Our research group studies how passengers keep to their medicine on long flights. We need a mock-up of an airline seat back that volunteers can sit in front of. It has a fold-down table that notices when a meal has been served, an open stowage box above it where the cabin light is read, and a dispenser that keeps the doses locked until our program frees them. Each dose has a coloured key that the passenger presses to report it.

The program runs on a computer on the desk behind the mock-up and talks to it over USB. We change the keys' wiring between sessions, so that must need no soldering. Tablets may touch only food-safe surfaces. The room is a dry, carpeted office.

Our workshop has saws, drills, a lathe, a small mill and router, a laser cutter, benders and desktop printers. We also order from online machining, printing, sheet-metal, moulding and circuit-board services, and from electronics and hardware distributors.

| Item | Target or limit |
|---|---|
| Quantity | 1, in one year |
| Standing | on carpet, against the edge of a 730 mm desk, fixed to neither |
| Height; width with leads | 1350 mm; 400 mm at most |
| Mass | 3.5 kg at most |
| Table | at least 260 x 180 mm, level within 2° |
| Meal | 0.5 kg anywhere on the table |
| Stowage box | at least 150 x 120 mm inside; empty in trials, but takes a 5 N press at its front |
| Doses | 4, each up to a size 0 capsule (21.7 mm long) |
| Prying at a locked dose | 20 N, with or without power |
| Hand leaning on the dispenser's front | 50 N |
| Supply | 5 V, 4 W at most |
| Materials and bought parts | 250 euros at most |

# The design

**Standing up without fixings**

The back may be fixed to neither desk nor floor, so I start with a single board leaning on the desk's edge. A frame with feet would also stand, but it adds mass and joints and gives the experiment nothing.

The lean decides whether a meal tips it. I take a 305 x 1220 mm board of 9 mm plywood: 3.35 dm³ at 0.65 kg/dm³ is 2.2 kg, or 21 N. At 5° of lean its weight acts only 50 mm behind the foot, while the table's front edge is 167 mm ahead of it, so about 6 N there tips it. The meal alone is 5 N. At 12° the levers are 123 and 104 mm, and it takes 25 N. The desk then pushes the board forward with 3.5 N, which needs a friction of 0.17 at the foot; carpet gives that. I choose 12°, with the foot 156 mm out from the desk's edge.

An arm leaning on the table's edge can bring more than 25 N. Two toes of 18 mm plywood, one at each side of the board, therefore lie on the carpet and reach 131 mm ahead of its foot, 27 mm past the table's edge. No weight on the table then tips it. With 50 N at the edge the toes carry (50 x 104 - 21 x 123) / 131 = 20 N. If one toe takes it all, its lower screw is pulled with 20 x 144 / 80 = 36 N, which is little for a 3 mm wood screw.

The length is the width of a plywood sheet, and leaning it stands 1195 mm high. Plywood of 18 mm would weigh 4.4 kg and break the mass limit by itself. The board is routed, with three blind housings for the pieces that are tenoned into it.

**A table that folds and notices a meal**

The cost aim and a quantity of one point to flat laser-cut card for the table, back panel and stowage box. Solid card 3 mm thick cracks when folded, so table and panel are two plates joined by a 0.3 mm kraft strip that does the bending. A metal hinge would need screws in 3 mm card.

The strip can't carry the meal. Two 6 mm plywood gussets, tenoned into the board, hold the leaf level and reach 105 mm out, just past its middle. A meal at a side edge overhangs a gusset by 92 mm: 5 N x 92 mm over a 105 mm wide section gives 2.9 MPa, where solid card bears 10 or more, and only the strip then keeps the leaf from tipping off the other gusset. A 10 N sideways knock on a gusset's nose gives 10 x 105 / (52 x 6²/6) = 3.4 MPa in its tenon. The gussets don't fold away.

To notice the meal I weigh a load cell against an ultrasonic module. The cell needs a table that floats on it, which a folding leaf hardly allows. The HC-SR04 costs little and looks up through a 43 x 17 mm slot. Its cans are 12 mm tall; two card pads and the leaf take up 9 mm, so they stand 3 mm proud. That equals the gap between stowed leaf and panel, so the cans are the stop.

Stowed, the leaf leans back by its own weight. A bent wire in a small ledge turns in over its edge against knocks. Pointing out, the wire clears the passing edge by only about 0.4 mm. Glued card can vary by more, so the wire must get a flatter bend that still catches the leaf.

The stowage box is five card plates glued together, with a photoresistor on its floor. A diagonal brace of scored 1 mm card stiffens it from below.

**One motor for four doses**

Four locks with four motors would free doses singly, but the brief asks only that they stay locked until freed, and the cost aim favours one. A 9 g servo's short crank reaches only the first lid. I therefore let it slide a bar behind all four hinges. A crank of 9.5 mm turned 118° moves the bar 14.7 mm through an 18 mm wire link.

Locked, a tooth of the bar lies under a tail on each lid. Prying with 20 N at 23.6 mm from the hinge puts about 80 N on the tail at 6 mm. It goes through the bar into the box's floor and never reaches the servo. The crank rests on a lug 3° past dead centre, so no push on the bar can turn it, powered or not.

If only the tail's own 6.5 mm of knuckle works around the 2 mm hinge bore, the stress is 472 N mm / 15.2 mm³ = 31 MPa. PA12 yields at about 45 MPa.

A lid left open must not jam the lock, so each tooth begins with a helical ramp that tips the lid shut. I estimate 0.03 N m at the servo for each lid. One is well within its 0.06 N m running torque. Four at once need 0.12 N m, which is above that but below the 0.18 N m stall; this is to be tested.

Box, lids and bar have undercuts, a tunnel and helices. For one set a mould is out of the question and milling would need many pieces, so they are sintered in a food-contact grade of PA12 and tumbled. The lids turn on one 1.8 mm spring-steel rod.

**Keys, wiring and supply**

The keys are 12 mm tactile switches on an 830-point breadboard, which meets the no-solder rule. Its 165 mm length sets the width of a small plywood and pine frame, which holds it 26 mm off the board so that leads can run behind. The dispenser screws to the frame's lower rail, under the keys.

The servo draws 0.65 A stalled, more than the 0.5 A of an ordinary USB port. Power therefore comes from a 5 V, 2 A plug-in adaptor through a 1.1 A resettable fuse, and USB carries data only. The controller is a small circuit board with a keyed socket for each lead. It sits behind the plank, just ahead of the desk's edge. The key and servo leads pass through a 16 mm hole. The table's leads loop round the near edge, and that loop is the slack for folding.

**Assembly and service**

Bolts for the controller go in first, glued, because the panel will cover their heads. The toes are glued on and screwed from behind. The frame is built with its breadboard and fixed to the plank. Bar and link slide into the dispenser, then come lids, rod, servo and crank, and the whole is screwed on from the front. Gussets, panel, ledge, table and stowage box follow, then the controller and leads; tape goes on along the way. The servo comes out once its lead is unplugged and its tape, three screws and crank are off. The hinge rod is glued, so changing a lid means breaking that bond.

**Check against the brief**

- Quantity: met; nothing needs a tool of its own.
- Standing: met by calculation with a meal, and with an arm leaning on the table's edge, as the toes reach past it. They don't hold against a pull: 21 x 254 / 509 = 10 N toward the sitter, at the table's height, tips it. Volunteers must be told not to hold on to it. That alone doesn't settle it: longer toes or ballast must be worked out within the mass limit, or you must allow a strap to the desk, which the brief now rules out.
- Height and width: met, 1195 mm and about 340 mm with the lead loop.
- Mass: about 3.2 kg estimated, of which the toes are 0.2 kg; to be weighed.
- Table: met in size, 295 x 200 mm, with the cans 3 mm proud near one edge. A foot 25 mm out of place tilts it by 1.9°, which leaves almost nothing for the gussets' fit and the leaf's sag. The foot must therefore be set with a spirit level on the table, and the sag measured.
- Meal: met over and between the gussets, where the leaf bears less than the 2.9 MPa above. Beyond them only the strip keeps the leaf from tipping, so the side edges, front edge and corners are to be tested.
- Noticing the meal: not met. The sensor sees only what stands over the near side, and a dish on top of it is inside its 20 mm minimum range. A small dish at the far side is missed. Force-sensing strips must be added on the gussets' top edges, under the leaf; they take two analogue inputs and one more socket on the controller, and the lightest dish they notice is to be tested. Still to be worked out are a strip that suits a 6 mm edge, how much lower the gussets then stand, and the leads' way to the controller.
- Stowage box: met, 171 x 138 mm inside; 5 N at its front gives 5 x 144 / (171 x 50²/6) = 0.01 MPa in the glue at its back.
- Doses: four, met. Cells are 18 x 19.6 x 12 mm, so a size 0 capsule must lie slantwise; to be tested.
- Prying: not met at the crank; the lids are to be tested. I expect the root of the lid's snap tongue to start yielding near 20 N. The crank is also bare: a finger on its tip beats the powered servo with about 15 N, and the unpowered one with less. It is a reminder, not a safe. A cover must keep fingers off the crank. Locked, the crank's tip reaches 2.7 mm past the near edge of the first lid, so a wall in front of it would stand in that lid's swing; the two have to be worked out together. The tongue's root must be resized to stay elastic at 20 N and still snap with about 1 N.
- Leaning hand: to be tested. 50 N at 38 mm from the rail pulls about 160 N on each of two screws.
- Supply: met, 0.7 A at 5 V is 3.5 W.
- USB and reading the light: not shown. The controller is modelled with only its sockets; its circuit, with the fuse and the photoresistor's input, must be drawn.
- Solderless keys: met, on the breadboard. An open lid stands in front of its key, so the key is pressed with the lid shut.
- Food-safe surfaces: the powder supplier's certificate is to be confirmed.
- Cost: not costed; the sintered parts and the circuit board must be priced first, against the 250 euros. Card, one servo, bought modules and no moulds serve it.

The model that follows still lacks the controller's circuit, the force strips, the crank's cover, the new tongue and the wire's flatter bend. Your trials rest on the first three and on an answer to the pull, so these hold up its release. The new tongue holds up the lids' order, because they are hard to change once the rod is glued; the pry test comes after.

design.py (build123d, millimetres) builds the pieces and their assembly, and ends with product, the parts list, where each made piece names the folder of its shop programs. Its other words: bodies: what moves as one, the first standing still; joins: how the copies of a body hold; joints: a tree, each at 0 in the pose drawn; after: joints that move first; holds_by: the pair that keeps a setting, or hand, or load; flexible: thin and springy; stops: copies that meet at the end of a range; loops: pins that close a linkage; followers: pushed along until they touch; cables: drawn only; order: each copy with the way it comes from, and how far; show: about six seconds of the product at work; stands: false if it is held, hung or bolted down; mounted: what a wall, door or bench holds; flexes: a piece that bends as the hinge; limbs: a latch, tab or flap that bends as part of its piece; carries: the load of its use; yearly: how many are made in a year; spec: the ratings, loads, sizes and flows of such a product; drives: what moves each axis; tools: tool points with their payload. Part 1 of 2:

FILE: design.py
"""Airline seat-back mock-up: a leaning plank with a sensing tray table, a top box and a pill box that a servo locks."""

from collections import namedtuple
from math import asin, cos, degrees, radians, sin, tan

from build123d import *


# Places are given on the plank: x into it from its front face, y across from its near edge, z up from its foot.
LEAN = 12
PLANK_W, PLANK_T, PLANK_EDGE = 305, 9, 1
PLANK_H = 1220  # the width of a plywood sheet
CARD = 3
GLUE_LINE = 0.2
TENON, HOUSING_R = 4.5, 1.6  # ledge and gussets are glued into routed housings, half the plank deep
HOUSING_D = TENON + GLUE_LINE
PLAY = 0.3

# Toes: they lie on the floor and reach past the open tray's edge, so that no weight on it tips the plank
TOE_T, TOE_L, TOE_H, TOE_TOP, TOE_NOSE, TOE_SCREW_Z = 18, 120, 100, 25, 15, (20, 80)
TOE_Y = (0, PLANK_W - TOE_T)
TOE_SCREWS_AT = [(y + TOE_T / 2, z) for y in TOE_Y for z in TOE_SCREW_Z]  # screwed from behind

# Tray and back panel
TRAY_Y, TRAY_W, TRAY_L, TRAY_HEEL, TRAY_OPEN = 10, 295, 200, 0.5, 90 + LEAN
CREASE_R = 1.5
HINGE_X, HINGE_Z, PANEL_TOP = -CARD - CREASE_R, 519, 729
TRAY_UNDER = CREASE_R + CARD  # from the crease's axis to the tray's underside
PANEL_FOOT = HINGE_Z - TRAY_UNDER
LINER, LINER_ON_TRAY, LINER_ON_PANEL = 0.3, 8, 14  # the liner that bends at the crease is a strip of its own
SENSOR_OUT, SENSOR_Y = 92, 41
SLOT_L, SLOT_W, SLOT_R = 43, 17, 1
PAD_L, PAD_W, PADS = 56, 28, 2  # two pads let the cans stand 3 above the tray
GUSSET_Y, GUSSET_FOOT, GUSSET_L, GUSSET_T, GUSSET_NOSE, GUSSET_R = (105, 210), 452, 105, 6, 14, 8  # the open tray's stops reach just past its middle
GUSSET_TENON_Z, GUSSET_TENON_L = 483, 52

# Ledge, with the wire that turns in over the stowed tray, and a binder clip
LEDGE_Y, LEDGE_ROOT, LEDGE_FRONT, LEDGE_D, LEDGE_TENON_L = 184, 124, 76, 37, 100  # a plate of its own, as solid card takes no fold
LEDGE_Z = PANEL_TOP - CARD
HOUSINGS = [(LEDGE_Y, LEDGE_Z + CARD / 2, LEDGE_TENON_L + 2 * HOUSING_R + 2 * GLUE_LINE, CARD + GLUE_LINE),  # middle, width and height
            *[(y, GUSSET_TENON_Z, GUSSET_T + GLUE_LINE, GUSSET_TENON_L + 2 * HOUSING_R + 2 * GLUE_LINE) for y in GUSSET_Y]]
LATCH_OUT, LATCH_Y = 31, TRAY_Y + TRAY_W / 2
EYE_D, EYE_BORE, EYE_FLANGE, EYE_LIP, EYE_HOLE, EYE_EDGE = 4, 1.7, 6, 2, 4.2, 0.3  # nylon bush in which the wire turns freely
RING_BORE, RING_CORD, GLAND_D, GLAND_H = 1.5, 1, 3.3, 1.3  # an O-ring in its flange, squeezed 15%, brakes the wire with about 2 N mm
RETAINER_D, RETAINER_T = 4.8, 0.3  # a push-on ring over it keeps the wire in
LATCH_D, LATCH_STUB, LATCH_R, LATCH_BEND, LATCH_ARM = 1.6, 1.5, 2.5, 66, 21
LATCH_SHANK = LATCH_STUB + EYE_LIP + CARD + 2 * PLAY
CLIP_Y, CLIP_W, CLIP_L, CLIP_SPINE, CLIP_T, CLIP_EYE, CLIP_EYE_L, CLIP_SPLAY = 174, 19, 16, 9, 0.4, 1, 4, 10

# Top box, and the slanted brace that is glued under it
BOX_Y, BOX_Z, BOX_W, BOX_D, BOX_H, RIM = 55, 826, 177, 141, 50, 9
THIN = 1
BRACE_Y, BRACE_L, BRACE_H, BRACE_TURN, BRACE_TAB, BRACE_TAPER, BRACE_HEEL = 93, 188, 52, 35, 25, 6, 6
RIB_AT, RIB_L, RIB_H, RIB_TURN, RIB_TILT, RIB_TAB = 95, 55, 45, 71, 13, 10
LIGHT_AT, LIGHT_LEGS = (-62, 115), 8

# Wooden frame under the tray
FRAME_Y, FRAME_W, FRAME_D, FRAME_Z, FRAME_TOP = 86, 165, 26, 314, 410
CHEEK_T, CHEEK_FOOT, CHEEK_KNEE, CHEEK_NECK, CHEEK_NOSE, CHEEK_SHOULDER = 12, 329, (-12, 365), 2, 13, 382
CHEEK_Y = (FRAME_Y, FRAME_Y + FRAME_W - CHEEK_T)
TOP_RAIL = 9
RAIL_Z, RAIL_H, RAIL_D, RAIL_LET_IN = 321, 12, 15, 6  # lower rail
RAIL_X = RAIL_LET_IN - FRAME_D - RAIL_D  # its front face
REBATES = [(-TOP_RAIL, FRAME_TOP - TOP_RAIL), (RAIL_LET_IN - FRAME_D, RAIL_Z + RAIL_H + GLUE_LINE), (RAIL_LET_IN - FRAME_D, RAIL_Z)]  # their inside corners
CHEEK_OUTLINE = [(0, FRAME_Z), (0, CHEEK_FOOT), CHEEK_KNEE, (-CHEEK_NECK, FRAME_TOP - TOP_RAIL), REBATES[0], (-TOP_RAIL, FRAME_TOP), (-CHEEK_NOSE, FRAME_TOP),
                 (-FRAME_D, CHEEK_SHOULDER), (-FRAME_D, REBATES[1][1]), *REBATES[1:], (-FRAME_D, RAIL_Z), (-FRAME_D, FRAME_Z)]
RELIEF_D = 3.5  # drilled reliefs in those corners
CHEEK_RELIEFS = [(x + dx, z + dz) for (x, z), (dx, dz) in zip(REBATES, ((1, 1), (-1, -1), (-1, 1)))]
FRAME_SCREW_Z, FRAME_SCREW_L, WOOD_CLEAR, WOOD_PILOT, WOOD_SINK = 322, 25, 3.2, 2, 6.2  # screwed from behind
FRAME_PILOT_DEPTH = FRAME_SCREW_L - PLANK_T + 1
WIRE_HOLE_AT, WIRE_HOLE_D = (152, 355), 16  # the leads' way to the plank's back

# Breadboard: 830 points on the 2.54 grid; rows count from its channel
GRID, BREAD_W, BREAD_T, BREAD_COLUMNS, SOCKET_W, SOCKET_DEPTH = 2.54, 54.6, 8.5, 63, 0.8, 6
BREAD_X, BREAD_Z = -FRAME_D - BREAD_T, RAIL_Z + RAIL_H + BREAD_W / 2
ROWS, INNER_RAIL, OUTER_RAIL = (1.5, 2.5, 3.5, 4.5, 5.5), 8.5, 9.5
LEG = SOCKET_W + 0.04  # a 0.6 leg spreads the sprung strip that it enters; both are drawn at the hole's size
BUTTON_COLUMNS, BUTTON_COLOURS, BUTTON_TRAVEL = (7, 16, 25, 34), ("Blue", "Green", "Yellow", "Red"), 0.3
CONTACT_W, CONTACT_H, CONTACT_UNDER, CONTACT_SLIT, BUS_HOLES = 1.6, 5.5, 1.5, 0.6, BREAD_COLUMNS - 4  # sprung strips under the holes
CONTACTS_AT = [(c + side, s * ROWS[2]) for c in BUTTON_COLUMNS for side in (-1, 1) for s in (1, -1)]  # idle columns have no strip
BUS_ROWS = [s * r for r in (INNER_RAIL, OUTER_RAIL) for s in (1, -1)]
PIN_L, PIN_CRIMP, PLUG_L, JOINT_L, LINK_JOINT_L = 8, 0.5, 14, 26, 20  # jumper ends

# HC-SR04 ultrasonic module, about the middle of its board's top face
MODULE_L, MODULE_W, MODULE_T, MODULE_HOLES = 45, 20, 1.6, (40, 16)
CAN_D, CAN_H, CAN_WALL, CAN_LIP, CAN_PITCH, CRYSTAL_Y = 16, 12, 0.5, 0.7, 26, 5.8
PIEZO_Z, CHIPS_AT = 5, [(-13, 2), (0, 2), (13, 2)]  # inside the cans and under the board
HEADER_X, HEADER_Y, HEADER_Z = [(k - 1.5) * GRID for k in range(4)], -MODULE_W / 2 - GRID, -MODULE_T - GRID / 2

# SG90 servo, about its shaft and its bottom face
SERVO_L, SERVO_W, SERVO_H, SERVO_TOWER, SERVO_TOP, SERVO_NOSE = 22.5, 12, 22.7, 26.7, 29.9, 6
EAR_SPAN, EAR_HOLES, EAR_Z, EAR_T = 32.3, 27.8, 15.9, 2.5
SPLINE_D, SPLINE_ROOT, SPLINE_TEETH, JOURNAL_L = 4.8, 4.3, 21, 5
SERVO_SEAMS, SEAM = (4.5, 19.5), 0.3  # where the case's three shells meet
SHAFT_X, SHAFT_Y, SERVO_Z, SERVO_ROOM = -47, 87.5, 322, 0.5  # only its two screws place it; the case is free all round
SERVO_X = SHAFT_X + SERVO_NOSE - SERVO_L / 2
EAR_X = [SERVO_X + side * EAR_HOLES / 2 for side in (-1, 1)]

ROD_X, ROD_Z, ROD_D, ROD_HOLE = -50, 347, 1.8, 2  # hinge rod
LID_T, LID_W, LID_R, LID_EDGE, LID_LIP, LID_BACK, LID_OPEN, KNUCKLE_R, KNUCKLE_W = 2.4, 20.4, 2.5, 0.8, 1, 2.8, 94, 2, 16
RIM_Z, PILL_TOP = ROD_Z + KNUCKLE_R - LID_T, ROD_Z + KNUCKLE_R + PLAY
CELLS, CELL_PITCH, CELL_D, CELL_H, CELL_BACK, PILL_WALL, PILL_END, PILL_R = 4, 21, 18, 12, ROD_X - 3.2, 1.4, 2, 2
SCOOP_R, SCOOP_LEAN, CELL_HEEL, CELL_R = 11, 15, 3, 2  # a fingertip draws the tablet up the curved front
CELL_W, CELL_FRONT = CELL_PITCH - PILL_WALL, CELL_BACK - CELL_D
PILL_Y, PILL_FRONT, PILL_FLOOR = SHAFT_Y + SERVO_W / 2 + SERVO_ROOM, CELL_FRONT - PILL_WALL, RAIL_Z + RAIL_H
CELL_Y = [PILL_Y + PILL_END + (k + 0.5) * CELL_PITCH for k in range(CELLS)]
PILL_L = PILL_END + CELLS * CELL_PITCH + 1
SKIRT_H, SKIRT_T, SKIRT_IN, SKIRT_L = 3, 1.2, 1.1, 12  # a skirt under each lid keeps the tablets in
SKIRT_W = CELL_W - 4 * PLAY  # it enters the cell at either end of the lid's end play
TONGUE_Y, TONGUE_GAP, BARB, BARB_W, BARB_UNDER, TONGUE_BENDS = (-7, 5), 0.5, 0.5, 3, 1, 5  # its front is a tongue that snaps the lid shut with about 1 N
FOOT_D, POST_W, POST_D, POST_H = 13, 7, 5.5, 8  # the foot, and a post under each of the servo's ears
PILL_SCREW_Y, PILL_SCREW_Z, SMALL_PILOT = (112, 170), RAIL_Z + RAIL_H / 2, 1.7  # screwed from the front, under the cells

# Lock, drawn shut: a bar in a tunnel behind the hinge has a tooth under each lid's tail, and passes 20 N of prying at a lip to the tunnel's floor
PRY = 20
TAIL_R, TAIL_W, TAIL_RISE, TAIL_GAP = 6.6, 6.5, 10, 0.2
TAIL_LEAD = 1  # a lead-in under the tail's near side lets the ramp pick up a lid that lies wide open
TAIL_Y = KNUCKLE_W / 2 - TAIL_W  # its near side, from the lid's middle
SHOULDER_R, SHOULDER_W, SHOULDER_BLEND = 3.5, 3, 0.6  # a shoulder widens the tail's root, and turns inside the bar's hollow
HAUNCH_RISE = 10  # a haunch runs from the knuckle up into the lid's underside
BAR_FRONT, BAR_BACK, BAR_LOW, BAR_HIGH, BAR_HOLLOW, BAR_BORE = -1.9, 11, -8.4, -0.1, 4, 7.1  # about the hinge rod
LAND, LAND_LEAD, RAMPS = 2.9, 0.4, ((1.7, 8), (10, 92))  # a tooth's flat; then length and twist of the helical ramps that tip an open lid shut
TOOTH_L = LAND + sum(length for length, _ in RAMPS)
BAR_Y, BAR_L = CELL_Y[0] + TAIL_Y + TAIL_LEAD - LAND_LEAD, (CELLS - 1) * CELL_PITCH + TOOTH_L
PILL_BACK, TUNNEL_END = ROD_X + BAR_BACK + PLAY + PILL_WALL, BAR_Y + BAR_L + 2 * PLAY
ROD_L = TUNNEL_END - PILL_Y
# The crank draws the bar back by a wire. Locked, it lies on a lug just past dead centre, so no push on the bar can turn the servo
CRANK_R, CRANK_HUB, CRANK_ROOT, CRANK_TIP, CRANK_H, CRANK_ARM, CRANK_HOLE, LOCK_TURN = 9.5, 8.6, 6.8, 4.2, 5.2, 2.3, 2.2, 118
CRANK_Z = SERVO_Z + SERVO_TOWER + PLAY
PUSH_D, PUSH_HOLE, PUSH_L, PUSH_R, PUSH_UP, PUSH_DOWN, PUSH_SLOT, HOOD_L = 1.5, 1.7, 18, 2.25, 4.5, 9, 2.6, 8
PUSH_Z, WRIST_X = PILL_TOP + PLAY + PUSH_D / 2, ROD_X + 9
PAST_CENTRE, LUG_X, LUG_W = 3, ROD_X - 2, 2
CRANK_AT = degrees(asin((WRIST_X - SHAFT_X) / (CRANK_R + PUSH_L))) - PAST_CENTRE  # angles run from the row of lids toward the plank
PIN_X, PIN_Y = SHAFT_X + CRANK_R * sin(radians(CRANK_AT)), SHAFT_Y + CRANK_R * cos(radians(CRANK_AT))
PUSH_AT = degrees(asin((WRIST_X - PIN_X) / PUSH_L))
WRIST_Y = PIN_Y + PUSH_L * cos(radians(PUSH_AT))

# Controller on the plank's back, of an Arduino Uno's size
BOARD_Y, BOARD_Z, BOARD_L, BOARD_W, BOARD_T, BOARD_R, BOARD_INSET, BOARD_HOLE, SPACER_H = 35, 565, 68.6, 53.3, 1.6, 2, 4.5, 3.2, 12
BOARD_HOLES = [(u, v) for u in (BOARD_INSET, BOARD_L - BOARD_INSET) for v in (BOARD_INSET, BOARD_W - BOARD_INSET)]
XH_PITCH, XH_DEPTH, XH_H, XH_PLUG_OUT = 2.5, 11.5, 6.1, 2.8  # JST XH, side entry
# each socket: poles, the middle of its mouth on the board, and its turn (at 0 the mouth faces down)
SOCKETS = {"Sensor": (4, (0, 36), -90), "Light": (2, (0, 19), -90), "Servo": (3, (15.5, 0), 0), "Button": (6, (31.5, 0), 0)}
USB_AT, USB_W, USB_DEPTH, USB_H, USB_PLUG_L, CORD_D = (50.5, -3), 12, 16.4, 10.9, 26, 4  # USB type B
USB_LUGS, USB_LUG_HOLE = [(-6, 10.3), (6, 10.3)], 2.3
JACK_AT, JACK_L, JACK_W, JACK_H, JACK_AXIS = (72, 34), 14.4, 9, 11, 6.5  # DC jack, 5.5 x 2.1
JACK_TAGS, JACK_SLOT = [(0, 13.7, 0), (0, 7.7, 0), (4.7, 10.7, 90)], (3, 1)  # its solder tags, with their turn
BARREL_D, BARREL_BORE, BARREL_L, DC_PLUG_L = 5.5, 2.1, 9, 24
P_CLIP_ARM, P_CLIP_T, P_CLIP_BORE, P_CLIP_Z, DC_DROP_Y = 8, 2, 3.6, 480, 175
P_CLIPS_AT = [(y + P_CLIP_ARM, P_CLIP_Z) for y in (BOARD_Y + USB_AT[0], DC_DROP_Y)]
BOLTS_AT = [*[(BOARD_Y + u, BOARD_Z + v) for u, v in BOARD_HOLES], *P_CLIPS_AT]
M3_CLEAR, M3_SINK, SUNK = 3.4, 6.8, 0.04  # ISO 10642 heads, under the panel and the tray
HOST_PLUG_AT, HOST_PLUG_H = (75, 150), 8
ADAPTOR_AT, ADAPTOR_W, ADAPTOR_L, ADAPTOR_H = (125, 230), 40, 60, 28

# Tape: where each patch begins and ends
TAPE, DUCT_W, TAPE_RAMP = 0.25, 48, 7
NEAR_TAPE_Z, FAR_TAPE_Z, FAR_TAPE_W = (692, 753), (704, 757), 25
BRACE_TAPE_UP, BRACE_TAPE_DOWN = 21, 8
FRAME_TAPE_Y, FRAME_TAPE_UP, FRAME_TAPE_DOWN = 92, 26, 13
SERVO_TAPE_X, SERVO_TAPE_W, SERVO_TAPE_DROP = (-61, -15), 22, 5
BLACK_TAPE_Z, BLACK_TAPE_FRONT, GREY_TAPE_Z, GREY_TAPE_FRONT, GREY_TAPE_SLANT = (620, 660), 6, (560, 618), 9, 20
EDGE_TAPE_BACK = 30

# Leads: the points that they pass, and the two ends of each joint between jumpers
WIRE, JUMPER, CORE = 1.2, 1.5, 1
SENSOR_LOOPS = [[(-86, 3, 481), (-55, -13, 485), (-15, -20, 492), (16, -24, 514)], [(-79, 3, 486), (-56, -2, 494), (-25, -10, 527), (-4, -10, 558)]]
SENSOR_JOINTS = [((26, -22, 543), (25, -18, 569)), ((14, -8, 581), (24, -4, 605))]
SENSOR_TURNS = [[(27, -13, 586), (25, 4, 596)], [(27, 6, 613), (26, 20, 607)]]
LIGHT_RUN = [(-60, 72, 840), (-56, 63, 868), (-51, 56.5, 878), (-42, 50, 870), (-31, 50, 840), (-8, 45, 809), (-7, 51, 770), (-4.5, 58, 733), (-4.5, 41, 716),
             (-4.5, 10, 702), (7, -15, 692), (9, -20, 652), (19, -30, 608), (19, -27, 580), (22, -8, 574), (24, 14, 582)]
LINK_JOINT = ((-16, 74, 355), (-18, 78, 375))
LINK_RUNS = [[(-49, 86, 382), (-37, 78, 381), (-24, 78, 383)], [(-50, 95, 373), (-48, 80, 361), (-34, 74, 348), (-22, 73, 346)]]
SERVO_RUN = [(-38, 83, 314), (-26, 78, 312), (-9, 77, 316), (-2.5, 77, 332), (-2.5, 88, 347), (-3, 104, 350), (-10, 134, 352)]

LOW = (Align.CENTER, Align.CENTER, Align.MIN)
HIGH = (Align.CENTER, Align.CENTER, Align.MAX)


def across(y):
    """A sketch plane for x and z on the plank, at that y; it extrudes toward the near edge."""
    return Plane.XZ.offset(-y)


def facing(x):
    """A sketch plane for y and z on the plank, at that x; it extrudes toward the back."""
    return Plane.YZ.offset(x)


def on_front(y, z, x=0):
    """A place that faces out from the plank."""
    return Location(Plane((x, y, z), (0, -1, 0), (-1, 0, 0)))


def creased(plane, *points, thickness, radius):
    """A folded sheet seen from its edge, with its middle line through the points."""
    with BuildLine() as middle:
        FilletPolyline(*points, radius=radius + thickness / 2)
    with BuildSketch(plane) as sheet:
        for side in (Side.LEFT, Side.RIGHT):
            add(Face(middle.wire().offset_2d(thickness / 2, side=side)).fix(), mode=Mode.ADD)
    return sheet.sketch


def stuck(plane, *points):
    """Tape seen from its edge, its sticky side through the points and its back on their left."""
    steps = [(Vector(b) - Vector(a)).normalized() for a, b in zip(points, points[1:])]
    lefts = [Vector(-s.Y, s.X) for s in (steps[0], *steps, steps[-1])]
    back = [Vector(p) + (a + b) * TAPE / (1 + a.dot(b)) for p, a, b in zip(points, lefts, lefts[1:])]
    with BuildSketch(plane) as tape:
        Polygon(*points, *[(p.X, p.Y) for p in back[::-1]], align=None)
    return tape.sketch


def spline(plane, play=0.0):
    """The servo's 21-tooth spline."""
    with BuildSketch(plane) as teeth:
        Polygon(*[Vector((SPLINE_ROOT if k % 2 else SPLINE_D) / 2 + play, 0).rotate(Axis.Z, k * 180 / SPLINE_TEETH) for k in range(2 * SPLINE_TEETH)], align=None)
    return teeth.sketch


# The plank and the cardboard


def make_plank():
    with BuildPart() as plank:
        Box(PLANK_T, PLANK_W, PLANK_H, align=Align.MIN)
        back = facing(PLANK_T)
        with Locations(back), Locations(WIRE_HOLE_AT):
            Hole(WIRE_HOLE_D / 2)
        chamfer(plank.faces().filter_by(Axis.X).edges(), PLANK_EDGE)
        with Locations(back), Locations(*[(y + CHEEK_T / 2, FRAME_SCREW_Z) for y in CHEEK_Y], *TOE_SCREWS_AT):
            CounterSinkHole(WOOD_CLEAR / 2, WOOD_SINK / 2, counter_sink_angle=90)
        with Locations(*[on_front(y, z) for y, z in BOLTS_AT]):
            CounterSinkHole(M3_CLEAR / 2, M3_SINK / 2, counter_sink_angle=90)
        with BuildSketch(facing(0)):
            with Locations(HOUSINGS[0][:2]):
                SlotOverall(*HOUSINGS[0][2:])
            for y, z, width, height in HOUSINGS[1:]:
                with Locations((y, z)):
                    RectangleRounded(width, height, HOUSING_R)
        extrude(amount=HOUSING_D, mode=Mode.SUBTRACT)
    return plank.part


leaf = Pos(HINGE_X, 0, HINGE_Z) * Rot(0, 90 - TRAY_OPEN, 0)  # on the crease's axis, -x along the tray


def make_tray():
    """Its origin is on the crease's axis."""
    with BuildPart() as tray:
        with BuildSketch(Plane.XY.offset(-TRAY_UNDER)):
            with Locations((-TRAY_L, TRAY_Y)):
                Rectangle(TRAY_L + TRAY_HEEL, TRAY_W, align=Align.MIN)
            with Locations((-SENSOR_OUT, SENSOR_Y)):
                RectangleRounded(SLOT_L, SLOT_W, SLOT_R, mode=Mode.SUBTRACT)
        extrude(amount=CARD)
    return tray.part


def make_panel():
    with BuildPart() as panel:
        with BuildSketch():
            Rectangle(TRAY_W, PANEL_TOP - PANEL_FOOT, align=Align.MIN)
            with Locations((LEDGE_Y - TRAY_Y, PANEL_TOP - PANEL_FOOT)):
                Rectangle(LEDGE_ROOT + 2 * GLUE_LINE, 2 * CARD, mode=Mode.SUBTRACT)
        extrude(amount=CARD)
    return panel.part


def make_ledge():
    """Its origin is on the plank's face, under its middle."""
    with BuildPart() as ledge:
        with BuildSketch():
            Polygon((0, 0), (0, LEDGE_ROOT / 2), (-CARD, LEDGE_ROOT / 2), (-LEDGE_D, LEDGE_FRONT / 2), (-LEDGE_D, 0), align=None)
            mirror(about=Plane.XZ)
            Rectangle(TENON, LEDGE_TENON_L, align=(Align.MIN, Align.CENTER))
            with Locations((-LATCH_OUT, LATCH_Y - LEDGE_Y)):
                Circle(EYE_HOLE / 2, mode=Mode.SUBTRACT)
        extrude(amount=CARD)
    return ledge.part


def make_crease():
    """Its origin is on its axis."""
    middle = CREASE_R - LINER / 2
    tip = Vector(-LINER_ON_TRAY, -middle).rotate(Axis.Z, LEAN)
    with BuildPart() as crease:
        corner = (middle, -middle * tan(radians(180 - TRAY_OPEN) / 2))
        extrude(creased(across(0), (tip.X, tip.Y), corner, (middle, LINER_ON_PANEL), thickness=LINER, radius=CREASE_R - LINER), TRAY_W, dir=(0, 1, 0))
    return crease.part


def under_tray(out):
    """Height of the open tray's underside, so far out from the plank."""
    return HINGE_Z - TRAY_UNDER / cos(radians(LEAN)) - (out + HINGE_X) * tan(radians(LEAN))


def make_gusset():
    """Drawn in x and z of the plank, which are x and y here; it passes under the panel's foot."""
    heel, nose, clear = 2 * CARD, under_tray(GUSSET_L), PANEL_FOOT - 1
    with BuildPart() as gusset:
        with BuildSketch() as outline:
            Polygon((0, GUSSET_FOOT), (0, clear), (-heel, clear), (-heel, under_tray(heel)), (-GUSSET_L, nose), (-GUSSET_L, nose - GUSSET_NOSE), align=None)
            fillet(outline.vertices().group_by(Axis.X)[0].sort_by(Axis.Y)[0], GUSSET_R)
            with Locations((0, GUSSET_TENON_Z)):
                Rectangle(TENON, GUSSET_TENON_L, align=(Align.MIN, Align.CENTER))
        extrude(amount=GUSSET_T)
    return gusset.part


def make_toe():
    """Drawn in x and z of the plank, which are x and y here; its underside is level when the plank leans."""
    heel, nose = [(x + PLANK_EDGE - PLANK_T) * tan(radians(LEAN)) for x in (0, -TOE_L)]
    with BuildPart() as toe:
        with BuildSketch():
            Polygon((0, heel), (0, TOE_H), (-TOE_TOP, TOE_H), (-TOE_L, nose + TOE_NOSE), (-TOE_L, nose), align=None)
        extrude(amount=TOE_T)
        with Locations(facing(0)), Locations(*[(z, TOE_T / 2) for z in TOE_SCREW_Z]):
            Hole(WOOD_PILOT / 2, FRAME_PILOT_DEPTH)
    return toe.part


def make_sensor_pad():
    with BuildPart() as pad:
        with BuildSketch():
            RectangleRounded(PAD_L, PAD_W, CARD)
            RectangleRounded(SLOT_L, SLOT_W, SLOT_R, mode=Mode.SUBTRACT)
        extrude(amount=CARD)
    return pad.part


def plate(length, width):
    with BuildPart() as card_plate:
        Box(length, width, CARD, align=Align.MIN)
    return card_plate.part


def make_box():
    """The box's floor, between its sides."""
    return plate(BOX_D, BOX_W - 2 * CARD)


def make_box_side():
    return plate(BOX_D, BOX_H)


def make_box_back():
    return plate(BOX_W - 2 * CARD, BOX_H - CARD)


def make_box_rim():
    with BuildPart() as rim:
        with BuildSketch():
            Rectangle(BOX_W, BOX_H, align=Align.MIN)
            with Locations((RIM, RIM)):
                Rectangle(BOX_W - 2 * RIM, BOX_H, align=Align.MIN, mode=Mode.SUBTRACT)
        extrude(amount=CARD)
    return rim.part


def make_brace():
    """Its origin is on the middle line at the crease, at the top edge."""
    with BuildPart() as brace:
        tip = Vector(0, BRACE_L).rotate(Axis.Z, BRACE_TURN)
        extrude(creased(Plane.XY, (0, -BRACE_TAB), (0, 0), (tip.X, tip.Y), thickness=THIN, radius=THIN), BRACE_H, dir=(0, 0, -1))
        with BuildSketch(Plane.YZ.rotated((0, 0, BRACE_TURN))):
            Polygon((BRACE_HEEL, -BRACE_H), (BRACE_L, -BRACE_H), (BRACE_L, BRACE_TAPER - BRACE_H), align=None)
        extrude(amount=CARD, both=True, mode=Mode.SUBTRACT)
    return brace.part


def make_rib():
    """Its origin is on the middle line at the crease, at the lower edge."""
    with BuildPart() as rib:
        tip = Vector(0, -RIB_L).rotate(Axis.Z, -RIB_TURN)
        extrude(creased(Plane.XY, (0, RIB_TAB), (0, 0), (tip.X, tip.Y), thickness=THIN, radius=THIN), RIB_H, dir=(0, 0, 1))
    return rib.part


def make_latch():
    with BuildPart() as latch:
        with BuildLine(Plane.XZ) as path:
            shank = Line((0, 0), (0, -LATCH_SHANK))
            knee = JernArc(shank @ 1, shank % 1, LATCH_R, -LATCH_BEND)
            Line(knee @ 1, knee @ 1 + (knee % 1) * LATCH_ARM)
        with BuildSketch():
            Circle(LATCH_D / 2)
        sweep(path=path.line)
        chamfer(latch.faces().filter_by(GeomType.PLANE).edges(), PLAY)
    return latch.part


def make_latch_bush():
    with BuildPart() as bush:
        Cylinder(EYE_D / 2, CARD, align=LOW)
        chamfer(bush.faces().sort_by(Axis.Z)[0].edges(), EYE_EDGE)
        with Locations((0, 0, CARD)):
            Cylinder(EYE_FLANGE / 2, EYE_LIP, align=LOW)
        with Locations((0, 0, CARD + EYE_LIP)):
            CounterBoreHole(EYE_BORE / 2, GLAND_D / 2, GLAND_H)
    return bush.part


# The frame


def make_cheek():
    """Drawn in x and z of the plank, which are x and y here."""
    with BuildPart() as cheek:
        with BuildSketch():
            Polygon(*CHEEK_OUTLINE, align=None)
            with Locations(*CHEEK_RELIEFS):
                Circle(RELIEF_D / 2, mode=Mode.SUBTRACT)
        extrude(amount=CHEEK_T)
        with Locations(facing(0)), Locations((FRAME_SCREW_Z, CHEEK_T / 2)):
            Hole(WOOD_PILOT / 2, FRAME_PILOT_DEPTH)
    return cheek.part


def make_top_rail():
    with BuildPart() as rail:
        Box(TOP_RAIL, FRAME_W, TOP_RAIL, align=(Align.CENTER, Align.MIN, Align.CENTER))
    return rail.part


def make_lower_rail():
    with BuildPart() as rail:
        Box(RAIL_D, FRAME_W, RAIL_H, align=(Align.CENTER, Align.MIN, Align.CENTER))
        with Locations(facing(RAIL_D / 2)), Locations(*[(y - FRAME_Y, 0) for y in PILL_SCREW_Y]):
            Hole(WOOD_PILOT / 2)
    return rail.part


# The pill box and its lock


def cell_room():
    """The room in a cell, about its middle plane."""
    floor = RIM_Z - CELL_H
    with BuildPart() as room:
        with BuildSketch(across(0)) as side:
            Polygon((CELL_FRONT, RIM_Z), (CELL_FRONT + CELL_H * tan(radians(SCOOP_LEAN)), floor), (CELL_BACK, floor), (CELL_BACK, RIM_Z), align=None)
            for corner, radius in ((-1, CELL_HEEL), (0, SCOOP_R)):
                fillet(side.vertices().group_by(Axis.Y)[0].sort_by(Axis.X)[corner], radius)
        extrude(amount=CELL_W / 2, both=True)
        fillet([e for e in room.faces().filter_by(Axis.Y).edges() if e.center().Z < RIM_Z - PLAY], CELL_R)
    return room.part


def barb(plane, room=0.0):
    """A lid's barb, about the hinge rod: it reaches under the cell's front wall, with both flanks at 45 degrees."""
    root, z = CELL_FRONT + SKIRT_IN - ROD_X, RIM_Z - ROD_Z - BARB_UNDER - BARB - TAIL_GAP
    tip = CELL_FRONT - ROD_X + BARB_UNDER * tan(radians(SCOOP_LEAN)) - BARB - room
    with BuildSketch(plane) as wedge:
        Polygon((tip, z), (root, z - root + tip), (root, z + root - tip), align=None)
    return wedge.sketch


def haunch(plane, room=0.0):
    """The wedge under a lid, about the hinge rod: it leaves the knuckle along a tangent."""
    start, under = Vector(0, -KNUCKLE_R - room).rotate(Axis.Z, -HAUNCH_RISE), RIM_Z - ROD_Z
    with BuildSketch(plane) as wedge:
        Polygon((start.X, start.Y), (start.X, under), (start.X - (under - start.Y) / tan(radians(HAUNCH_RISE)), under), align=None)
    return wedge.sketch


def bar_section(plane, room=0.0):
    """The lock bar, or its tunnel, about the hinge rod; the bar lies on the tunnel's floor."""
    with BuildSketch(plane) as section:
        with Locations((BAR_FRONT - room, BAR_LOW)):
            Rectangle(BAR_BACK - BAR_FRONT + 2 * room, BAR_HIGH - BAR_LOW + room, align=Align.MIN)
        Circle(BAR_HOLLOW - room, mode=Mode.SUBTRACT)
    return section.sketch


def crank_arm():
    """One arm of the crank, along y."""
    with BuildSketch() as arm:
        Polygon((CRANK_ROOT / 2, 0), (CRANK_TIP / 2, CRANK_R), (-CRANK_TIP / 2, CRANK_R), (-CRANK_ROOT / 2, 0), align=None)
        with Locations((0, CRANK_R)):
            Circle(CRANK_TIP / 2)
    return arm.sketch


def on_rod(y):
    """A sketch plane about the hinge rod, at that y; it extrudes toward the near edge."""
    return across(y).shift_origin((ROD_X, y, ROD_Z))


def make_pill_box():
    stop = Vector(sin(radians(LID_OPEN)), cos(radians(LID_OPEN)))  # the way that an open lid's top faces
    touch = Vector(ROD_X, ROD_Z) + stop * KNUCKLE_R
    edge = (touch.X - (PILL_TOP - touch.Y) / tan(radians(LID_OPEN)), PILL_TOP)
    foot, hood_z = RAIL_X - FOOT_D, PUSH_Z + PUSH_D / 2 + PLAY
    with BuildPart() as box:
        with BuildSketch(across(PILL_Y)):
            Polygon((PILL_FRONT, PILL_FLOOR), (foot, PILL_FLOOR), (foot, RAIL_Z), (RAIL_X, RAIL_Z), (RAIL_X, PILL_FLOOR), (PILL_BACK, PILL_FLOOR),
                    (PILL_BACK, RIM_Z), (PILL_FRONT, RIM_Z), align=None)
        extrude(amount=-PILL_L)
        fillet(box.edges().filter_by(Axis.Z).group_by(Axis.X)[0], PILL_R)
        fillet(box.edges().filter_by(Axis.Y).group_by(Axis.X)[0].sort_by(Axis.Z)[0], PILL_R / 2)
        with BuildSketch(across(PILL_Y)):  # the fixed knuckles, and the tunnel's walls and roof
            low = ROD_Z + BAR_LOW - PILL_WALL
            Polygon((CELL_BACK, low), (PILL_BACK, low), (PILL_BACK, PILL_TOP), (ROD_X, PILL_TOP), (ROD_X, RIM_Z), (CELL_BACK, RIM_Z), align=None)
            with Locations((ROD_X, ROD_Z)):
                Circle(PILL_TOP - ROD_Z)
        extrude(amount=-ROD_L - PILL_WALL)
        with Locations((PILL_BACK, WRIST_Y + PUSH_SLOT / 2 + PILL_WALL, PILL_TOP)):  # a hood over the locked push rod's end
            Box(PILL_BACK - WRIST_X + PUSH_SLOT / 2, HOOD_L, hood_z + PILL_WALL - PILL_TOP, align=(Align.MAX, Align.MAX, Align.MIN))
        with BuildSketch(Plane.XY.offset(CRANK_Z + CRANK_H)):  # the lug that stops the crank
            with Locations((LUG_X, PILL_Y)):
                Rectangle(SHAFT_X - LUG_X, LUG_W, align=Align.MIN)
            with Locations(Location((SHAFT_X, SHAFT_Y), -CRANK_AT)):
                add(crank_arm(), mode=Mode.SUBTRACT)
        extrude(amount=RIM_Z - CRANK_Z - CRANK_H)
        with Locations(*[(SERVO_X + side * (SERVO_L / 2 + SERVO_ROOM + POST_D / 2), SHAFT_Y - POST_W / 2, SERVO_Z + EAR_Z) for side in (-1, 1)]):
            Box(POST_D, 2 * POST_W, POST_H, align=(Align.CENTER, Align.MIN, Align.MAX))
        with Locations(*[(0, y, 0) for y in CELL_Y]):
            add(cell_room(), mode=Mode.SUBTRACT)
        with BuildSketch(*[across(y) for y in CELL_Y]):  # a gap for each lid's knuckle, with its open stop
            Polygon((PILL_FRONT, RIM_Z), (ROD_X, RIM_Z), (touch.X, touch.Y), edge, (PILL_FRONT, PILL_TOP), align=None)
            with Locations((ROD_X, ROD_Z)):
                Circle(KNUCKLE_R + PLAY)
        extrude(amount=KNUCKLE_W / 2 + PLAY, both=True, mode=Mode.SUBTRACT)
        with BuildSketch(*[on_rod(y + TAIL_Y + TAIL_W / 2) for y in CELL_Y]):  # a window for each tail
            Circle(TAIL_R + PLAY)
            with Locations((BAR_FRONT - PLAY, 0)):
                Rectangle(2 * TAIL_R, 3 * TAIL_R, align=(Align.MIN, Align.CENTER), mode=Mode.INTERSECT)
        extrude(amount=TAIL_W / 2 + PLAY, both=True, mode=Mode.SUBTRACT)
        with Locations(*[(ROD_X + BAR_FRONT - PLAY, y + TAIL_Y, ROD_Z) for y in CELL_Y]):  # and for its shoulder
            Box(SHOULDER_R + SHOULDER_BLEND - BAR_FRONT + PLAY, SHOULDER_W + PLAY, 2 * BAR_HOLLOW, align=(Align.MIN, Align.MAX, Align.CENTER), mode=Mode.SUBTRACT)
        for y in CELL_Y:
            extrude(haunch(on_rod(y), PLAY), KNUCKLE_W / 2 + PLAY, both=True, mode=Mode.SUBTRACT)
            extrude(barb(on_rod(y + TONGUE_Y[1] - BARB_W / 2), TAIL_GAP), BARB_W / 2 + 2 * PLAY, both=True, mode=Mode.SUBTRACT)
        extrude(bar_section(on_rod(TUNNEL_END), PLAY), ROD_L, mode=Mode.SUBTRACT)
        with Locations((WRIST_X, PILL_Y, hood_z)):  # the push rod's slot
            Box(PUSH_SLOT, WRIST_Y + PUSH_SLOT / 2 - PILL_Y, hood_z - ROD_Z, align=(Align.CENTER, Align.MIN, Align.MAX), mode=Mode.SUBTRACT)
        with Locations(Location(on_rod(TUNNEL_END + PILL_WALL)) * Rot(180, 0, 0)):
            Hole(ROD_HOLE / 2, ROD_L)
            Cone(0, ROD_HOLE / 2 + PLAY, ROD_HOLE / 2 + PLAY, align=HIGH, mode=Mode.SUBTRACT)
        with Locations(*[(x, SHAFT_Y, SERVO_Z + EAR_Z) for x in EAR_X]):
            Hole(SMALL_PILOT / 2, POST_H)
        with Locations(*[on_front(y, PILL_SCREW_Z, foot) for y in PILL_SCREW_Y]):
            Hole(WOOD_CLEAR / 2, FOOT_D)
            Cone(0, WOOD_SINK / 2, WOOD_SINK / 2, align=HIGH, mode=Mode.SUBTRACT)
    return box.part


def tail_section(plane, reach):
    """A lid's tail or its shoulder, about the hinge rod: it tapers from the knuckle."""
    with BuildSketch(plane) as section:
        with Locations((0, KNUCKLE_R)):
            Rectangle(TAIL_R, 2 * KNUCKLE_R, align=(Align.MIN, Align.MAX))
        with Locations(Rot(0, 0, TAIL_RISE) * Pos(TAIL_R, -KNUCKLE_R)):
            Rectangle(3 * TAIL_R, TAIL_R, align=(Align.CENTER, Align.MAX), mode=Mode.SUBTRACT)
        Circle(reach, mode=Mode.INTERSECT)
    return section.sketch


def tail():
    """A lid's tail with its lead-in and its shoulder, about the hinge rod."""
    with BuildPart() as lever:
        extrude(tail_section(across(TAIL_Y), TAIL_R), -TAIL_W)
        chamfer(lever.faces().sort_by(Axis.Y)[0].edges().filter_by(lambda e: e.length > SHOULDER_R).sort_by(Axis.Z)[0], TAIL_LEAD)
        extrude(tail_section(across(TAIL_Y - SHOULDER_W), SHOULDER_R), -SHOULDER_W - TAIL_LEAD)
        fillet(lever.edges(Select.NEW).filter_by(GeomType.LINE, reverse=True), SHOULDER_BLEND)
    return lever.part


def make_lid():
    """Its origin is on the hinge rod."""
    front, back, under, skirt = PILL_FRONT - LID_LIP - ROD_X, -LID_BACK, KNUCKLE_R - LID_T, CELL_FRONT + SKIRT_IN - ROD_X
    root, tip = TONGUE_Y
    with BuildPart() as lid:
        with BuildSketch(Plane.XY.offset(KNUCKLE_R)) as top:
            with Locations((front, 0)):
                Rectangle(back - front, LID_W, align=(Align.MIN, Align.CENTER))
            fillet(top.vertices().group_by(Axis.X)[0], LID_R)
        extrude(amount=-LID_T)
        fillet(lid.faces().sort_by(Axis.Z)[-1].edges().sort_by(Axis.X)[:-1], LID_EDGE)
        with Locations((back, 0, under)):
            Box(LID_BACK, KNUCKLE_W, LID_T, align=(Align.MIN, Align.CENTER, Align.MIN))
        Cylinder(KNUCKLE_R, KNUCKLE_W, rotation=(90, 0, 0))
        extrude(haunch(across(0)), KNUCKLE_W / 2, both=True)
        add(tail())
        Cylinder(ROD_HOLE / 2, KNUCKLE_W, rotation=(90, 0, 0), mode=Mode.SUBTRACT)
        chamfer([e for e in lid.edges().filter_by(GeomType.CIRCLE) if abs(e.radius - ROD_HOLE / 2) < 0.01], PLAY / 2)
        with BuildSketch(Plane.XY.offset(under)) as ring:
            with Locations((skirt, 0)):
                Rectangle(SKIRT_L, SKIRT_W, align=(Align.MIN, Align.CENTER))
            fillet(ring.vertices().group_by(Axis.X)[0], CELL_R)
            with Locations((skirt + SKIRT_T, 0)):
                Rectangle(SKIRT_L, SKIRT_W - 2 * SKIRT_T, align=(Align.MIN, Align.CENTER), mode=Mode.SUBTRACT)
        extrude(amount=-SKIRT_H)
        extrude(barb(across(tip)), BARB_W)
        with Locations((skirt, root, under)):  # slits set the tongue free
            Box(2 * SKIRT_T, tip - root, TONGUE_GAP, align=(Align.CENTER, Align.MIN, Align.MAX), mode=Mode.SUBTRACT)
        with Locations((skirt, tip, under)):
            Box(2 * SKIRT_T, TONGUE_GAP, SKIRT_H, align=(Align.CENTER, Align.MIN, Align.MAX), mode=Mode.SUBTRACT)
    return lid.part


def make_hinge_rod():
    with BuildPart() as rod:
        Cylinder(ROD_D / 2, ROD_L, align=LOW)
        chamfer(rod.edges().filter_by(GeomType.CIRCLE), PLAY)
    return rod.part


def make_crank():
    """A two-armed horn; the far arm, set off toward the plank, takes the push rod."""
    pin, socket = Vector(PIN_X - SHAFT_X, PIN_Y - SHAFT_Y), SERVO_Z + SERVO_TOP - CRANK_Z
    with BuildPart() as crank:
        with BuildSketch(Plane.XY.offset(CRANK_H)):
            with Locations(Rot(0, 0, -CRANK_AT), Rot(0, 0, 180)):
                add(crank_arm())
        extrude(amount=-CRANK_ARM)
        Cylinder(CRANK_HUB / 2, CRANK_H, align=LOW)
        with Locations(Pos(pin.X, pin.Y, CRANK_H - CRANK_ARM) * Rot(180, 0, 0)):
            CounterSinkHole(PUSH_HOLE / 2, PUSH_HOLE / 2 + PLAY, counter_sink_angle=90)
        extrude(spline(Plane.XY, play=0.05), socket, dir=(0, 0, 1), mode=Mode.SUBTRACT)
        with Locations((0, 0, CRANK_H)):
            Hole(CRANK_HOLE / 2)
    return crank.part


def make_push_rod():
    """A wire with one leg up into the crank and one down into the bar; its origin is at the crank's corner."""
    with BuildPart() as rod:
        with BuildLine() as path:
            FilletPolyline((0, 0, PUSH_UP), (0, 0, 0), (0, PUSH_L, 0), (0, PUSH_L, -PUSH_DOWN), radius=PUSH_R)
        with BuildSketch(Plane.XY.offset(PUSH_UP)):
            Circle(PUSH_D / 2)
        sweep(path=path.line)
        chamfer(rod.faces().filter_by(GeomType.PLANE).edges(), PLAY)
    return rod.part


def tail_room():
    """What one lid takes out of the bar: the tail's circle, less a tooth that follows the tail's underside along a helix."""
    with BuildPart() as room:
        with BuildSketch(across(0)):
            Circle(BAR_BORE)
        extrude(amount=-CELL_PITCH)
        y, turned = 0, 0
        for length, twist in ((LAND, 0), *RAMPS):
            with BuildSketch(across(y), mode=Mode.PRIVATE) as under:
                with Locations(Rot(0, 0, TAIL_RISE - turned) * Pos(0, -KNUCKLE_R - TAIL_GAP)):
                    Rectangle(3 * BAR_BORE, BAR_BORE, align=(Align.CENTER, Align.MAX))
            if twist:
                add(Solid.extrude_linear_with_rotation(under.sketch.face(), (0, y, 0), (0, length, 0), twist), mode=Mode.SUBTRACT)
            else:
                extrude(under.sketch, length, dir=(0, 1, 0), mode=Mode.SUBTRACT)
            y, turned = y + length, turned + twist
    return room.part


def make_lock_bar():
    """Its origin is on the hinge rod, at its near end."""
    with BuildPart() as bar:
        extrude(bar_section(across(0)), -BAR_L)
        chamfer(bar.faces().sort_by(Axis.Y)[-1].edges().filter_by(GeomType.LINE).filter_by(lambda e: e.length > TAIL_R), 2 * PLAY)
        with Locations(*[(0, k * CELL_PITCH, 0) for k in range(CELLS)]):
            add(tail_room(), mode=Mode.SUBTRACT)
        with Locations((WRIST_X - ROD_X, WRIST_Y - BAR_Y, BAR_HIGH)):
            Hole(PUSH_HOLE / 2, ROD_Z + BAR_HIGH - PUSH_Z + PUSH_DOWN)
    return bar.part


def make_controller():
    with BuildPart() as board:
        with BuildSketch():
            RectangleRounded(BOARD_L, BOARD_W, BOARD_R, align=Align.MIN)
            with Locations(*BOARD_HOLES):
                Circle(BOARD_HOLE / 2, mode=Mode.SUBTRACT)
            with Locations(USB_AT), Locations(*USB_LUGS):
                Circle(USB_LUG_HOLE / 2, mode=Mode.SUBTRACT)
            with Locations(Location(JACK_AT, 90)), Locations(*[Location((x, y), turn) for x, y, turn in JACK_TAGS]):
                SlotOverall(*JACK_SLOT, mode=Mode.SUBTRACT)
        extrude(amount=BOARD_T)
    return board.part


# Bought: tape, as it lies


def make_near_tape():
    """Over the panel's near corner: the form that it covers, lifted by the tape's thickness, less that form."""
    low, high = NEAR_TAPE_Z

    def covered(lift):
        with BuildPart() as form:
            for x, more in ((-lift, TAPE_RAMP), (-CARD - lift, 0)):
                with BuildSketch(facing(x)):
                    Polygon((TRAY_Y - more, low - 1), (DUCT_W + 1, low - 1), (DUCT_W + 1, PANEL_TOP + more), (TRAY_Y - more, PANEL_TOP + more), align=None)
            loft()
            with Locations((-lift, -1, low - 1)):
                Box(1, DUCT_W + 2, high - low + 2, align=Align.MIN)
        return form.part

    with BuildPart() as tape:
        with BuildSketch(facing(0)):
            Polygon((CARD, low), (DUCT_W, low), (DUCT_W - CARD, high), (0, high), align=None)
        extrude(amount=-2 * CARD)
        add(covered(TAPE), mode=Mode.INTERSECT)
        add(covered(0), mode=Mode.SUBTRACT)
    return tape.part


def make_far_tape():
    low, high = FAR_TAPE_Z
    with BuildPart() as tape:
        extrude(stuck(across(PLANK_W), (-CARD, low), (-CARD, PANEL_TOP), (0, PANEL_TOP + TAPE_RAMP), (0, high)), FAR_TAPE_W, dir=(0, -1, 0))
        with BuildSketch(across(PLANK_W)):
            Polygon((-CARD - TAPE, low), (PLANK_T, low), (PLANK_T, high), (-TAPE, high), (-TAPE, PANEL_TOP + TAPE_RAMP), (-CARD - TAPE, PANEL_TOP), align=None)
        extrude(amount=-TAPE)
    return tape.part


def make_brace_tape():
    low = BOX_Z - BRACE_H
    with BuildPart() as tape:
        edge = stuck(across(BRACE_Y - BRACE_TAB), (0, low - BRACE_TAPE_DOWN), (0, low - THIN), (-THIN, low), (-THIN, low + BRACE_TAPE_UP))
        extrude(edge, BRACE_TAB - THIN, dir=(0, 1, 0))
    return tape.part


def make_frame_tape():
    nose, shoulder = Vector(-CHEEK_NOSE, FRAME_TOP), Vector(-FRAME_D, CHEEK_SHOULDER)
    hem = nose + (shoulder - nose).normalized() * FRAME_TAPE_DOWN
    with BuildPart() as tape:
        extrude(stuck(across(FRAME_TAPE_Y), (hem.X, hem.Y), (nose.X, nose.Y), (0, FRAME_TOP), (0, FRAME_TOP + FRAME_TAPE_UP)), DUCT_W, dir=(0, 1, 0))
    return tape.part


def make_servo_tape():
    (front, rear), side, low = SERVO_TAPE_X, SHAFT_Y - SERVO_W / 2, SERVO_Z - SERVO_TAPE_DROP
    with BuildPart() as tape:
        extrude(stuck(Plane.XY.offset(FRAME_Z), (rear, FRAME_Y), (BREAD_X + 2, FRAME_Y), (BREAD_X, side), (front, side)), 2 * SERVO_TAPE_W, dir=(0, 0, 1))
        with BuildSketch(across(side)):
            Polygon((front, SERVO_Z), (rear, low), (rear, low + SERVO_TAPE_W), (front, SERVO_Z + SERVO_TAPE_W), align=None)
        extrude(amount=SERVO_W, both=True, mode=Mode.INTERSECT)
    return tape.part


def edge_tape(low, high, front, slant=0):
    with BuildPart() as tape:
        extrude(stuck(Plane.XY.offset(low), (PLANK_T, EDGE_TAPE_BACK), (PLANK_T, 0), (0, 0), (0, front)), high - low, dir=(0, 0, 1))
        if slant:
            with BuildSketch(across(0)):
                Polygon((PLANK_T - 1, high), (-1, high), (-1, high - slant), align=None)
            extrude(amount=2 * front, both=True, mode=Mode.SUBTRACT)
    return tape.part


def make_black_tape():
    return edge_tape(*BLACK_TAPE_Z, BLACK_TAPE_FRONT)


def make_grey_tape():
    return edge_tape(*GREY_TAPE_Z, GREY_TAPE_FRONT, GREY_TAPE_SLANT)


# Bought: the latch's O-ring and push-on ring, and the binder clip, 19 mm


def make_latch_ring():
    with BuildPart() as ring:
        Torus((RING_BORE + RING_CORD) / 2, RING_CORD / 2)
    return ring.part


def make_latch_retainer():
    """Its three sprung teeth bite the wire."""
    with BuildPart() as retainer:
        with BuildSketch():
            Circle(RETAINER_D / 2)
            Circle(LATCH_D / 2 - 0.02, mode=Mode.SUBTRACT)
            with PolarLocations(LATCH_D / 2, 3):
                Rectangle(LATCH_D, RETAINER_T, mode=Mode.SUBTRACT)
        extrude(amount=RETAINER_T)
    return retainer.part


def make_clip():
    """Its origin is inside the spine, in the middle of what it grips."""
    with BuildPart() as clip:
        with BuildSketch(Plane.XZ):
            Polygon((CLIP_L, CARD / 2), (0, CLIP_SPINE / 2 - CLIP_T), (0, 0), (-CLIP_T, 0), (-CLIP_T, CLIP_SPINE / 2), (CLIP_L, CARD / 2 + CLIP_T), align=None)
        extrude(amount=CLIP_W / 2, both=True)
        with Locations(*[(CLIP_L, side * (CLIP_W - CLIP_EYE_L) / 2, CARD / 2 + CLIP_EYE) for side in (1, -1)]):
            Cylinder(CLIP_EYE, CLIP_EYE_L, rotation=(90, 0, 0))
            Cylinder(0.55, CLIP_EYE_L, rotation=(90, 0, 0), mode=Mode.SUBTRACT)
        mirror(about=Plane.XY)
    return clip.part


def make_clip_handle():
    with BuildPart() as handle:
        with BuildLine() as path:
            FilletPolyline((0, -9), (0, -4), (-13, -2), (-18, -4.5), (-20.5, 0), (-18, 4.5), (-13, 2), (0, 4), (0, 9), radius=1.2)
        with BuildSketch(across(-9)):
            Circle(0.5)
        sweep(path=path.line)
    return handle.part


# Bought: the ultrasonic module


def make_sensor_board():
    with BuildPart() as board:
        Box(MODULE_L, MODULE_W, MODULE_T, align=HIGH)
        with GridLocations(*MODULE_HOLES, 2, 2):
            Hole(0.9)
    return board.part


def make_sensor_chip():
    with BuildPart() as chip:
        Box(3.9, 8.7, 1.5, align=HIGH)
    return chip.part


def make_sensor_crystal():
    with BuildPart() as crystal:
        with BuildSketch():
            SlotOverall(10.5, 4.2)
        extrude(amount=3.5)
        fillet(crystal.faces().sort_by(Axis.Z)[-1].edges(), 0.5)
    return crystal.part


def make_sensor_header():
    with BuildPart() as header:
        Box(4 * GRID, 2 * GRID, GRID, align=(Align.CENTER, Align.MIN, Align.CENTER))
        with Locations(*[(x, 0, 0) for x in HEADER_X]):
            Box(0.64, 6, 0.64, align=(Align.CENTER, Align.MAX, Align.CENTER))
    return header.part

def make_sensor_can():
    with BuildPart() as can:
        Cylinder(CAN_D / 2, CAN_H, align=LOW)
        fillet(can.edges().sort_by(Axis.Z)[-1], CAN_LIP)
        Cylinder(CAN_D / 2 - CAN_WALL, CAN_H - CAN_LIP, align=LOW, mode=Mode.SUBTRACT)
        Hole(6.2)
    return can.part


def make_sensor_mesh():
    with BuildPart() as mesh:
        with BuildSketch():
            Circle(CAN_D / 2 - CAN_WALL)
            with Locations(*[p for p in GridLocations(1.5, 1.5, 7, 7).local_locations if p.position.length < 5.5]):
                Rectangle(0.8, 0.8, mode=Mode.SUBTRACT)
        extrude(amount=-0.2)
    return mesh.part


def make_sensor_base():
    with BuildPart() as base:
        Cylinder(CAN_D / 2 - CAN_WALL, 2.5, align=LOW)
        Cylinder(3, PIEZO_Z, align=LOW)
    return base.part


def make_sensor_piezo():
    """The piezo disc with its cone."""
    with BuildPart() as piezo:
        with BuildSketch(Plane.XZ):
            Polygon((0, 0), (4.5, 0), (4.5, 0.5), (1, 0.5), (3.6, 2.3), (3.4, 2.5), (0.9, 0.9), (0, 0.9), align=None)
        revolve(axis=Axis.Z)
    return piezo.part


def make_module_plug():
    with BuildPart() as plug:
        Box(4 * GRID, PLUG_L, GRID, align=(Align.CENTER, Align.MAX, Align.CENTER))
        with Locations(*[(x, 0, 0) for x in HEADER_X]):
            Box(0.6, 7, 0.6, align=(Align.CENTER, Align.MAX, Align.CENTER), mode=Mode.SUBTRACT)
    return plug.part


def make_jumper_joint():
    """Two pairs of jumper ends, plugged together."""
    with BuildPart() as joint:
        Box(2 * GRID, GRID, JOINT_L, align=LOW)
        with Locations(*[(0, side * GRID / 2, JOINT_L / 2) for side in (1, -1)]):  # seams between the four housings
            Box(2 * GRID, 2 * SEAM, SEAM, mode=Mode.SUBTRACT)
            Box(SEAM, 2 * SEAM, JOINT_L, mode=Mode.SUBTRACT)
    return joint.part


def make_link_joint():
    with BuildPart() as joint:
        Box(GRID, GRID, LINK_JOINT_L, align=LOW)
    return joint.part


def make_photoresistor():
    """GL5528, its legs laid flat into a two-way jumper socket."""
    with BuildPart() as cell:
        Cylinder(2.6, 2.4, align=LOW)
        with Locations((-GRID / 2, 0, GRID / 2), (GRID / 2, 0, GRID / 2)):
            Cylinder(0.25, LIGHT_LEGS + 2, rotation=(90, 0, 0), align=LOW)
        with Locations((0, -LIGHT_LEGS, 0)):
            Box(2 * GRID, PLUG_L, GRID, align=(Align.CENTER, Align.MAX, Align.MIN))
    return cell.part


# Bought: the servo


def make_servo():
    middle = SERVO_NOSE - SERVO_L / 2
    with BuildPart() as case:
        with Locations((middle, 0, 0)):
            Box(SERVO_L, SERVO_W, SERVO_H, align=LOW)
        fillet(case.edges().filter_by(Axis.Z), 1)
        with BuildSketch(*[Plane.XY.offset(z) for z in SERVO_SEAMS]):
            with Locations((middle, 0)):
                Rectangle(SERVO_L, SERVO_W)
                RectangleRounded(SERVO_L - 2 * SEAM, SERVO_W - 2 * SEAM, 1, mode=Mode.SUBTRACT)
        extrude(amount=SEAM, mode=Mode.SUBTRACT)
        with BuildSketch(Plane.XY.offset(EAR_Z)):
            with Locations((middle, 0)):
                RectangleRounded(EAR_SPAN, SERVO_W, 1)
                with GridLocations(EAR_HOLES, 0, 2, 1):
                    Circle(1.15, mode=Mode.SUBTRACT)
                with GridLocations(EAR_SPAN, 0, 2, 1):
                    Rectangle(EAR_SPAN - EAR_HOLES, 1.2, mode=Mode.SUBTRACT)
        extrude(amount=EAR_T)
        with BuildSketch(Plane.XY.offset(SERVO_H)):
            Circle(5.8)
            with Locations((-6, 0)):
                Circle(2.8)
        extrude(amount=SERVO_TOWER - SERVO_H)
        with Locations((0, 0, SERVO_TOWER)):
            Hole(SPLINE_D / 2 + 0.03, JOURNAL_L)
    return case.part


def make_servo_shaft():
    with BuildPart() as shaft:
        extrude(spline(Plane.XY.offset(SERVO_TOWER)), SERVO_TOP - SERVO_TOWER, dir=(0, 0, 1))
        with Locations((0, 0, SERVO_TOWER)):
            Cylinder(SPLINE_D / 2, JOURNAL_L, align=HIGH)
        with Locations((0, 0, SERVO_TOP)):
            Hole(1, 6)
    return shaft.part


# Bought: the breadboard and what stands in it, about the board's face


def make_breadboard():
    middle = (BREAD_COLUMNS - 1) / 2
    field = [(c, s * r) for c in range(BREAD_COLUMNS) for r in ROWS for s in (1, -1)]
    rails = [(c, r) for c in range(2, 2 + BUS_HOLES) if c % 6 != 1 for r in BUS_ROWS]
    with BuildPart() as board:
        Box(FRAME_W, BREAD_W, BREAD_T, align=HIGH)
        Box(FRAME_W - 4, 3, 3, align=HIGH, mode=Mode.SUBTRACT)
        with GridLocations(0, 14 * GRID, 1, 2):
            Box(FRAME_W, 0.4, 0.4, align=HIGH, mode=Mode.SUBTRACT)
        with Locations(*[((middle - c) * GRID, r * GRID) for c, r in field + rails]):
            Box(SOCKET_W, SOCKET_W, SOCKET_DEPTH, align=HIGH, mode=Mode.SUBTRACT)
        with Locations(*[((middle - c) * GRID, r * GRID, -CONTACT_UNDER) for c, r in CONTACTS_AT]):
            Box(CONTACT_W, len(ROWS) * GRID - CONTACT_SLIT, CONTACT_H, align=HIGH, mode=Mode.SUBTRACT)
        with Locations(*[(0, r * GRID, -CONTACT_UNDER) for r in BUS_ROWS]):
            Box(BUS_HOLES * GRID - CONTACT_SLIT, CONTACT_W, CONTACT_H, align=HIGH, mode=Mode.SUBTRACT)
    return board.part


def contact_strip(holes):
    """A channel along y, slit into a pair of fingers under each hole."""
    length, fingers = holes * GRID - CONTACT_SLIT, SOCKET_DEPTH - CONTACT_UNDER
    with BuildPart() as strip:
        with Locations((0, 0, -CONTACT_UNDER)):
            Box(CONTACT_W, length, CONTACT_H, align=HIGH)
            Box(SOCKET_W, length, fingers, align=HIGH, mode=Mode.SUBTRACT)
            with GridLocations(0, GRID, 1, holes - 1):
                Box(CONTACT_W, CONTACT_SLIT, fingers, align=HIGH, mode=Mode.SUBTRACT)
    return strip.part


def make_switch():
    """12 mm tactile switch."""
    with BuildPart() as switch:
        Box(12, 12, 3.6, align=LOW)
        with Locations((0, 0, 3.6)), GridLocations(9, 9, 2, 2):
            Cylinder(0.8, 0.5, align=LOW)
        with Locations((0, 0, 2)), GridLocations(2 * GRID, 5 * GRID, 2, 2):
            Box(LEG, LEG, 6, align=HIGH)
        with Locations((0, 0, 3)):
            Cylinder(4.1, 1 + BUTTON_TRAVEL, align=HIGH, mode=Mode.SUBTRACT)
            Cylinder(3.3, 1, align=LOW, mode=Mode.SUBTRACT)
    return switch.part


def make_button():
    """The switch's plunger with its round cap."""
    with BuildPart() as button:
        with BuildSketch(Plane.XZ) as half:
            Polygon((0, 2), (4, 2), (4, 3), (3.25, 3), (3.25, 6), (6.4, 6), (6.4, 7.2), (5.75, 7.2), (5.75, 11.8), (0, 11.8), align=None)
            fillet(half.vertices().group_by(Axis.Y)[-1].sort_by(Axis.X)[-1], 1)
        revolve(axis=Axis.Z)
    return button.part


def staple(body_d, body_l):
    """A part with two bent legs, three holes apart."""
    with BuildPart() as part:
        with Locations((0, 0, 1.3)):
            Cylinder(body_d / 2, body_l, rotation=(90, 0, 0))
            Cylinder(0.3, 3 * GRID, rotation=(90, 0, 0))
        with Locations((0, 0, 1.7)), GridLocations(0, 3 * GRID, 1, 2):
            Box(LEG, LEG, 6.5, align=HIGH)
    return part.part


def make_resistor():
    return staple(2.3, 6)
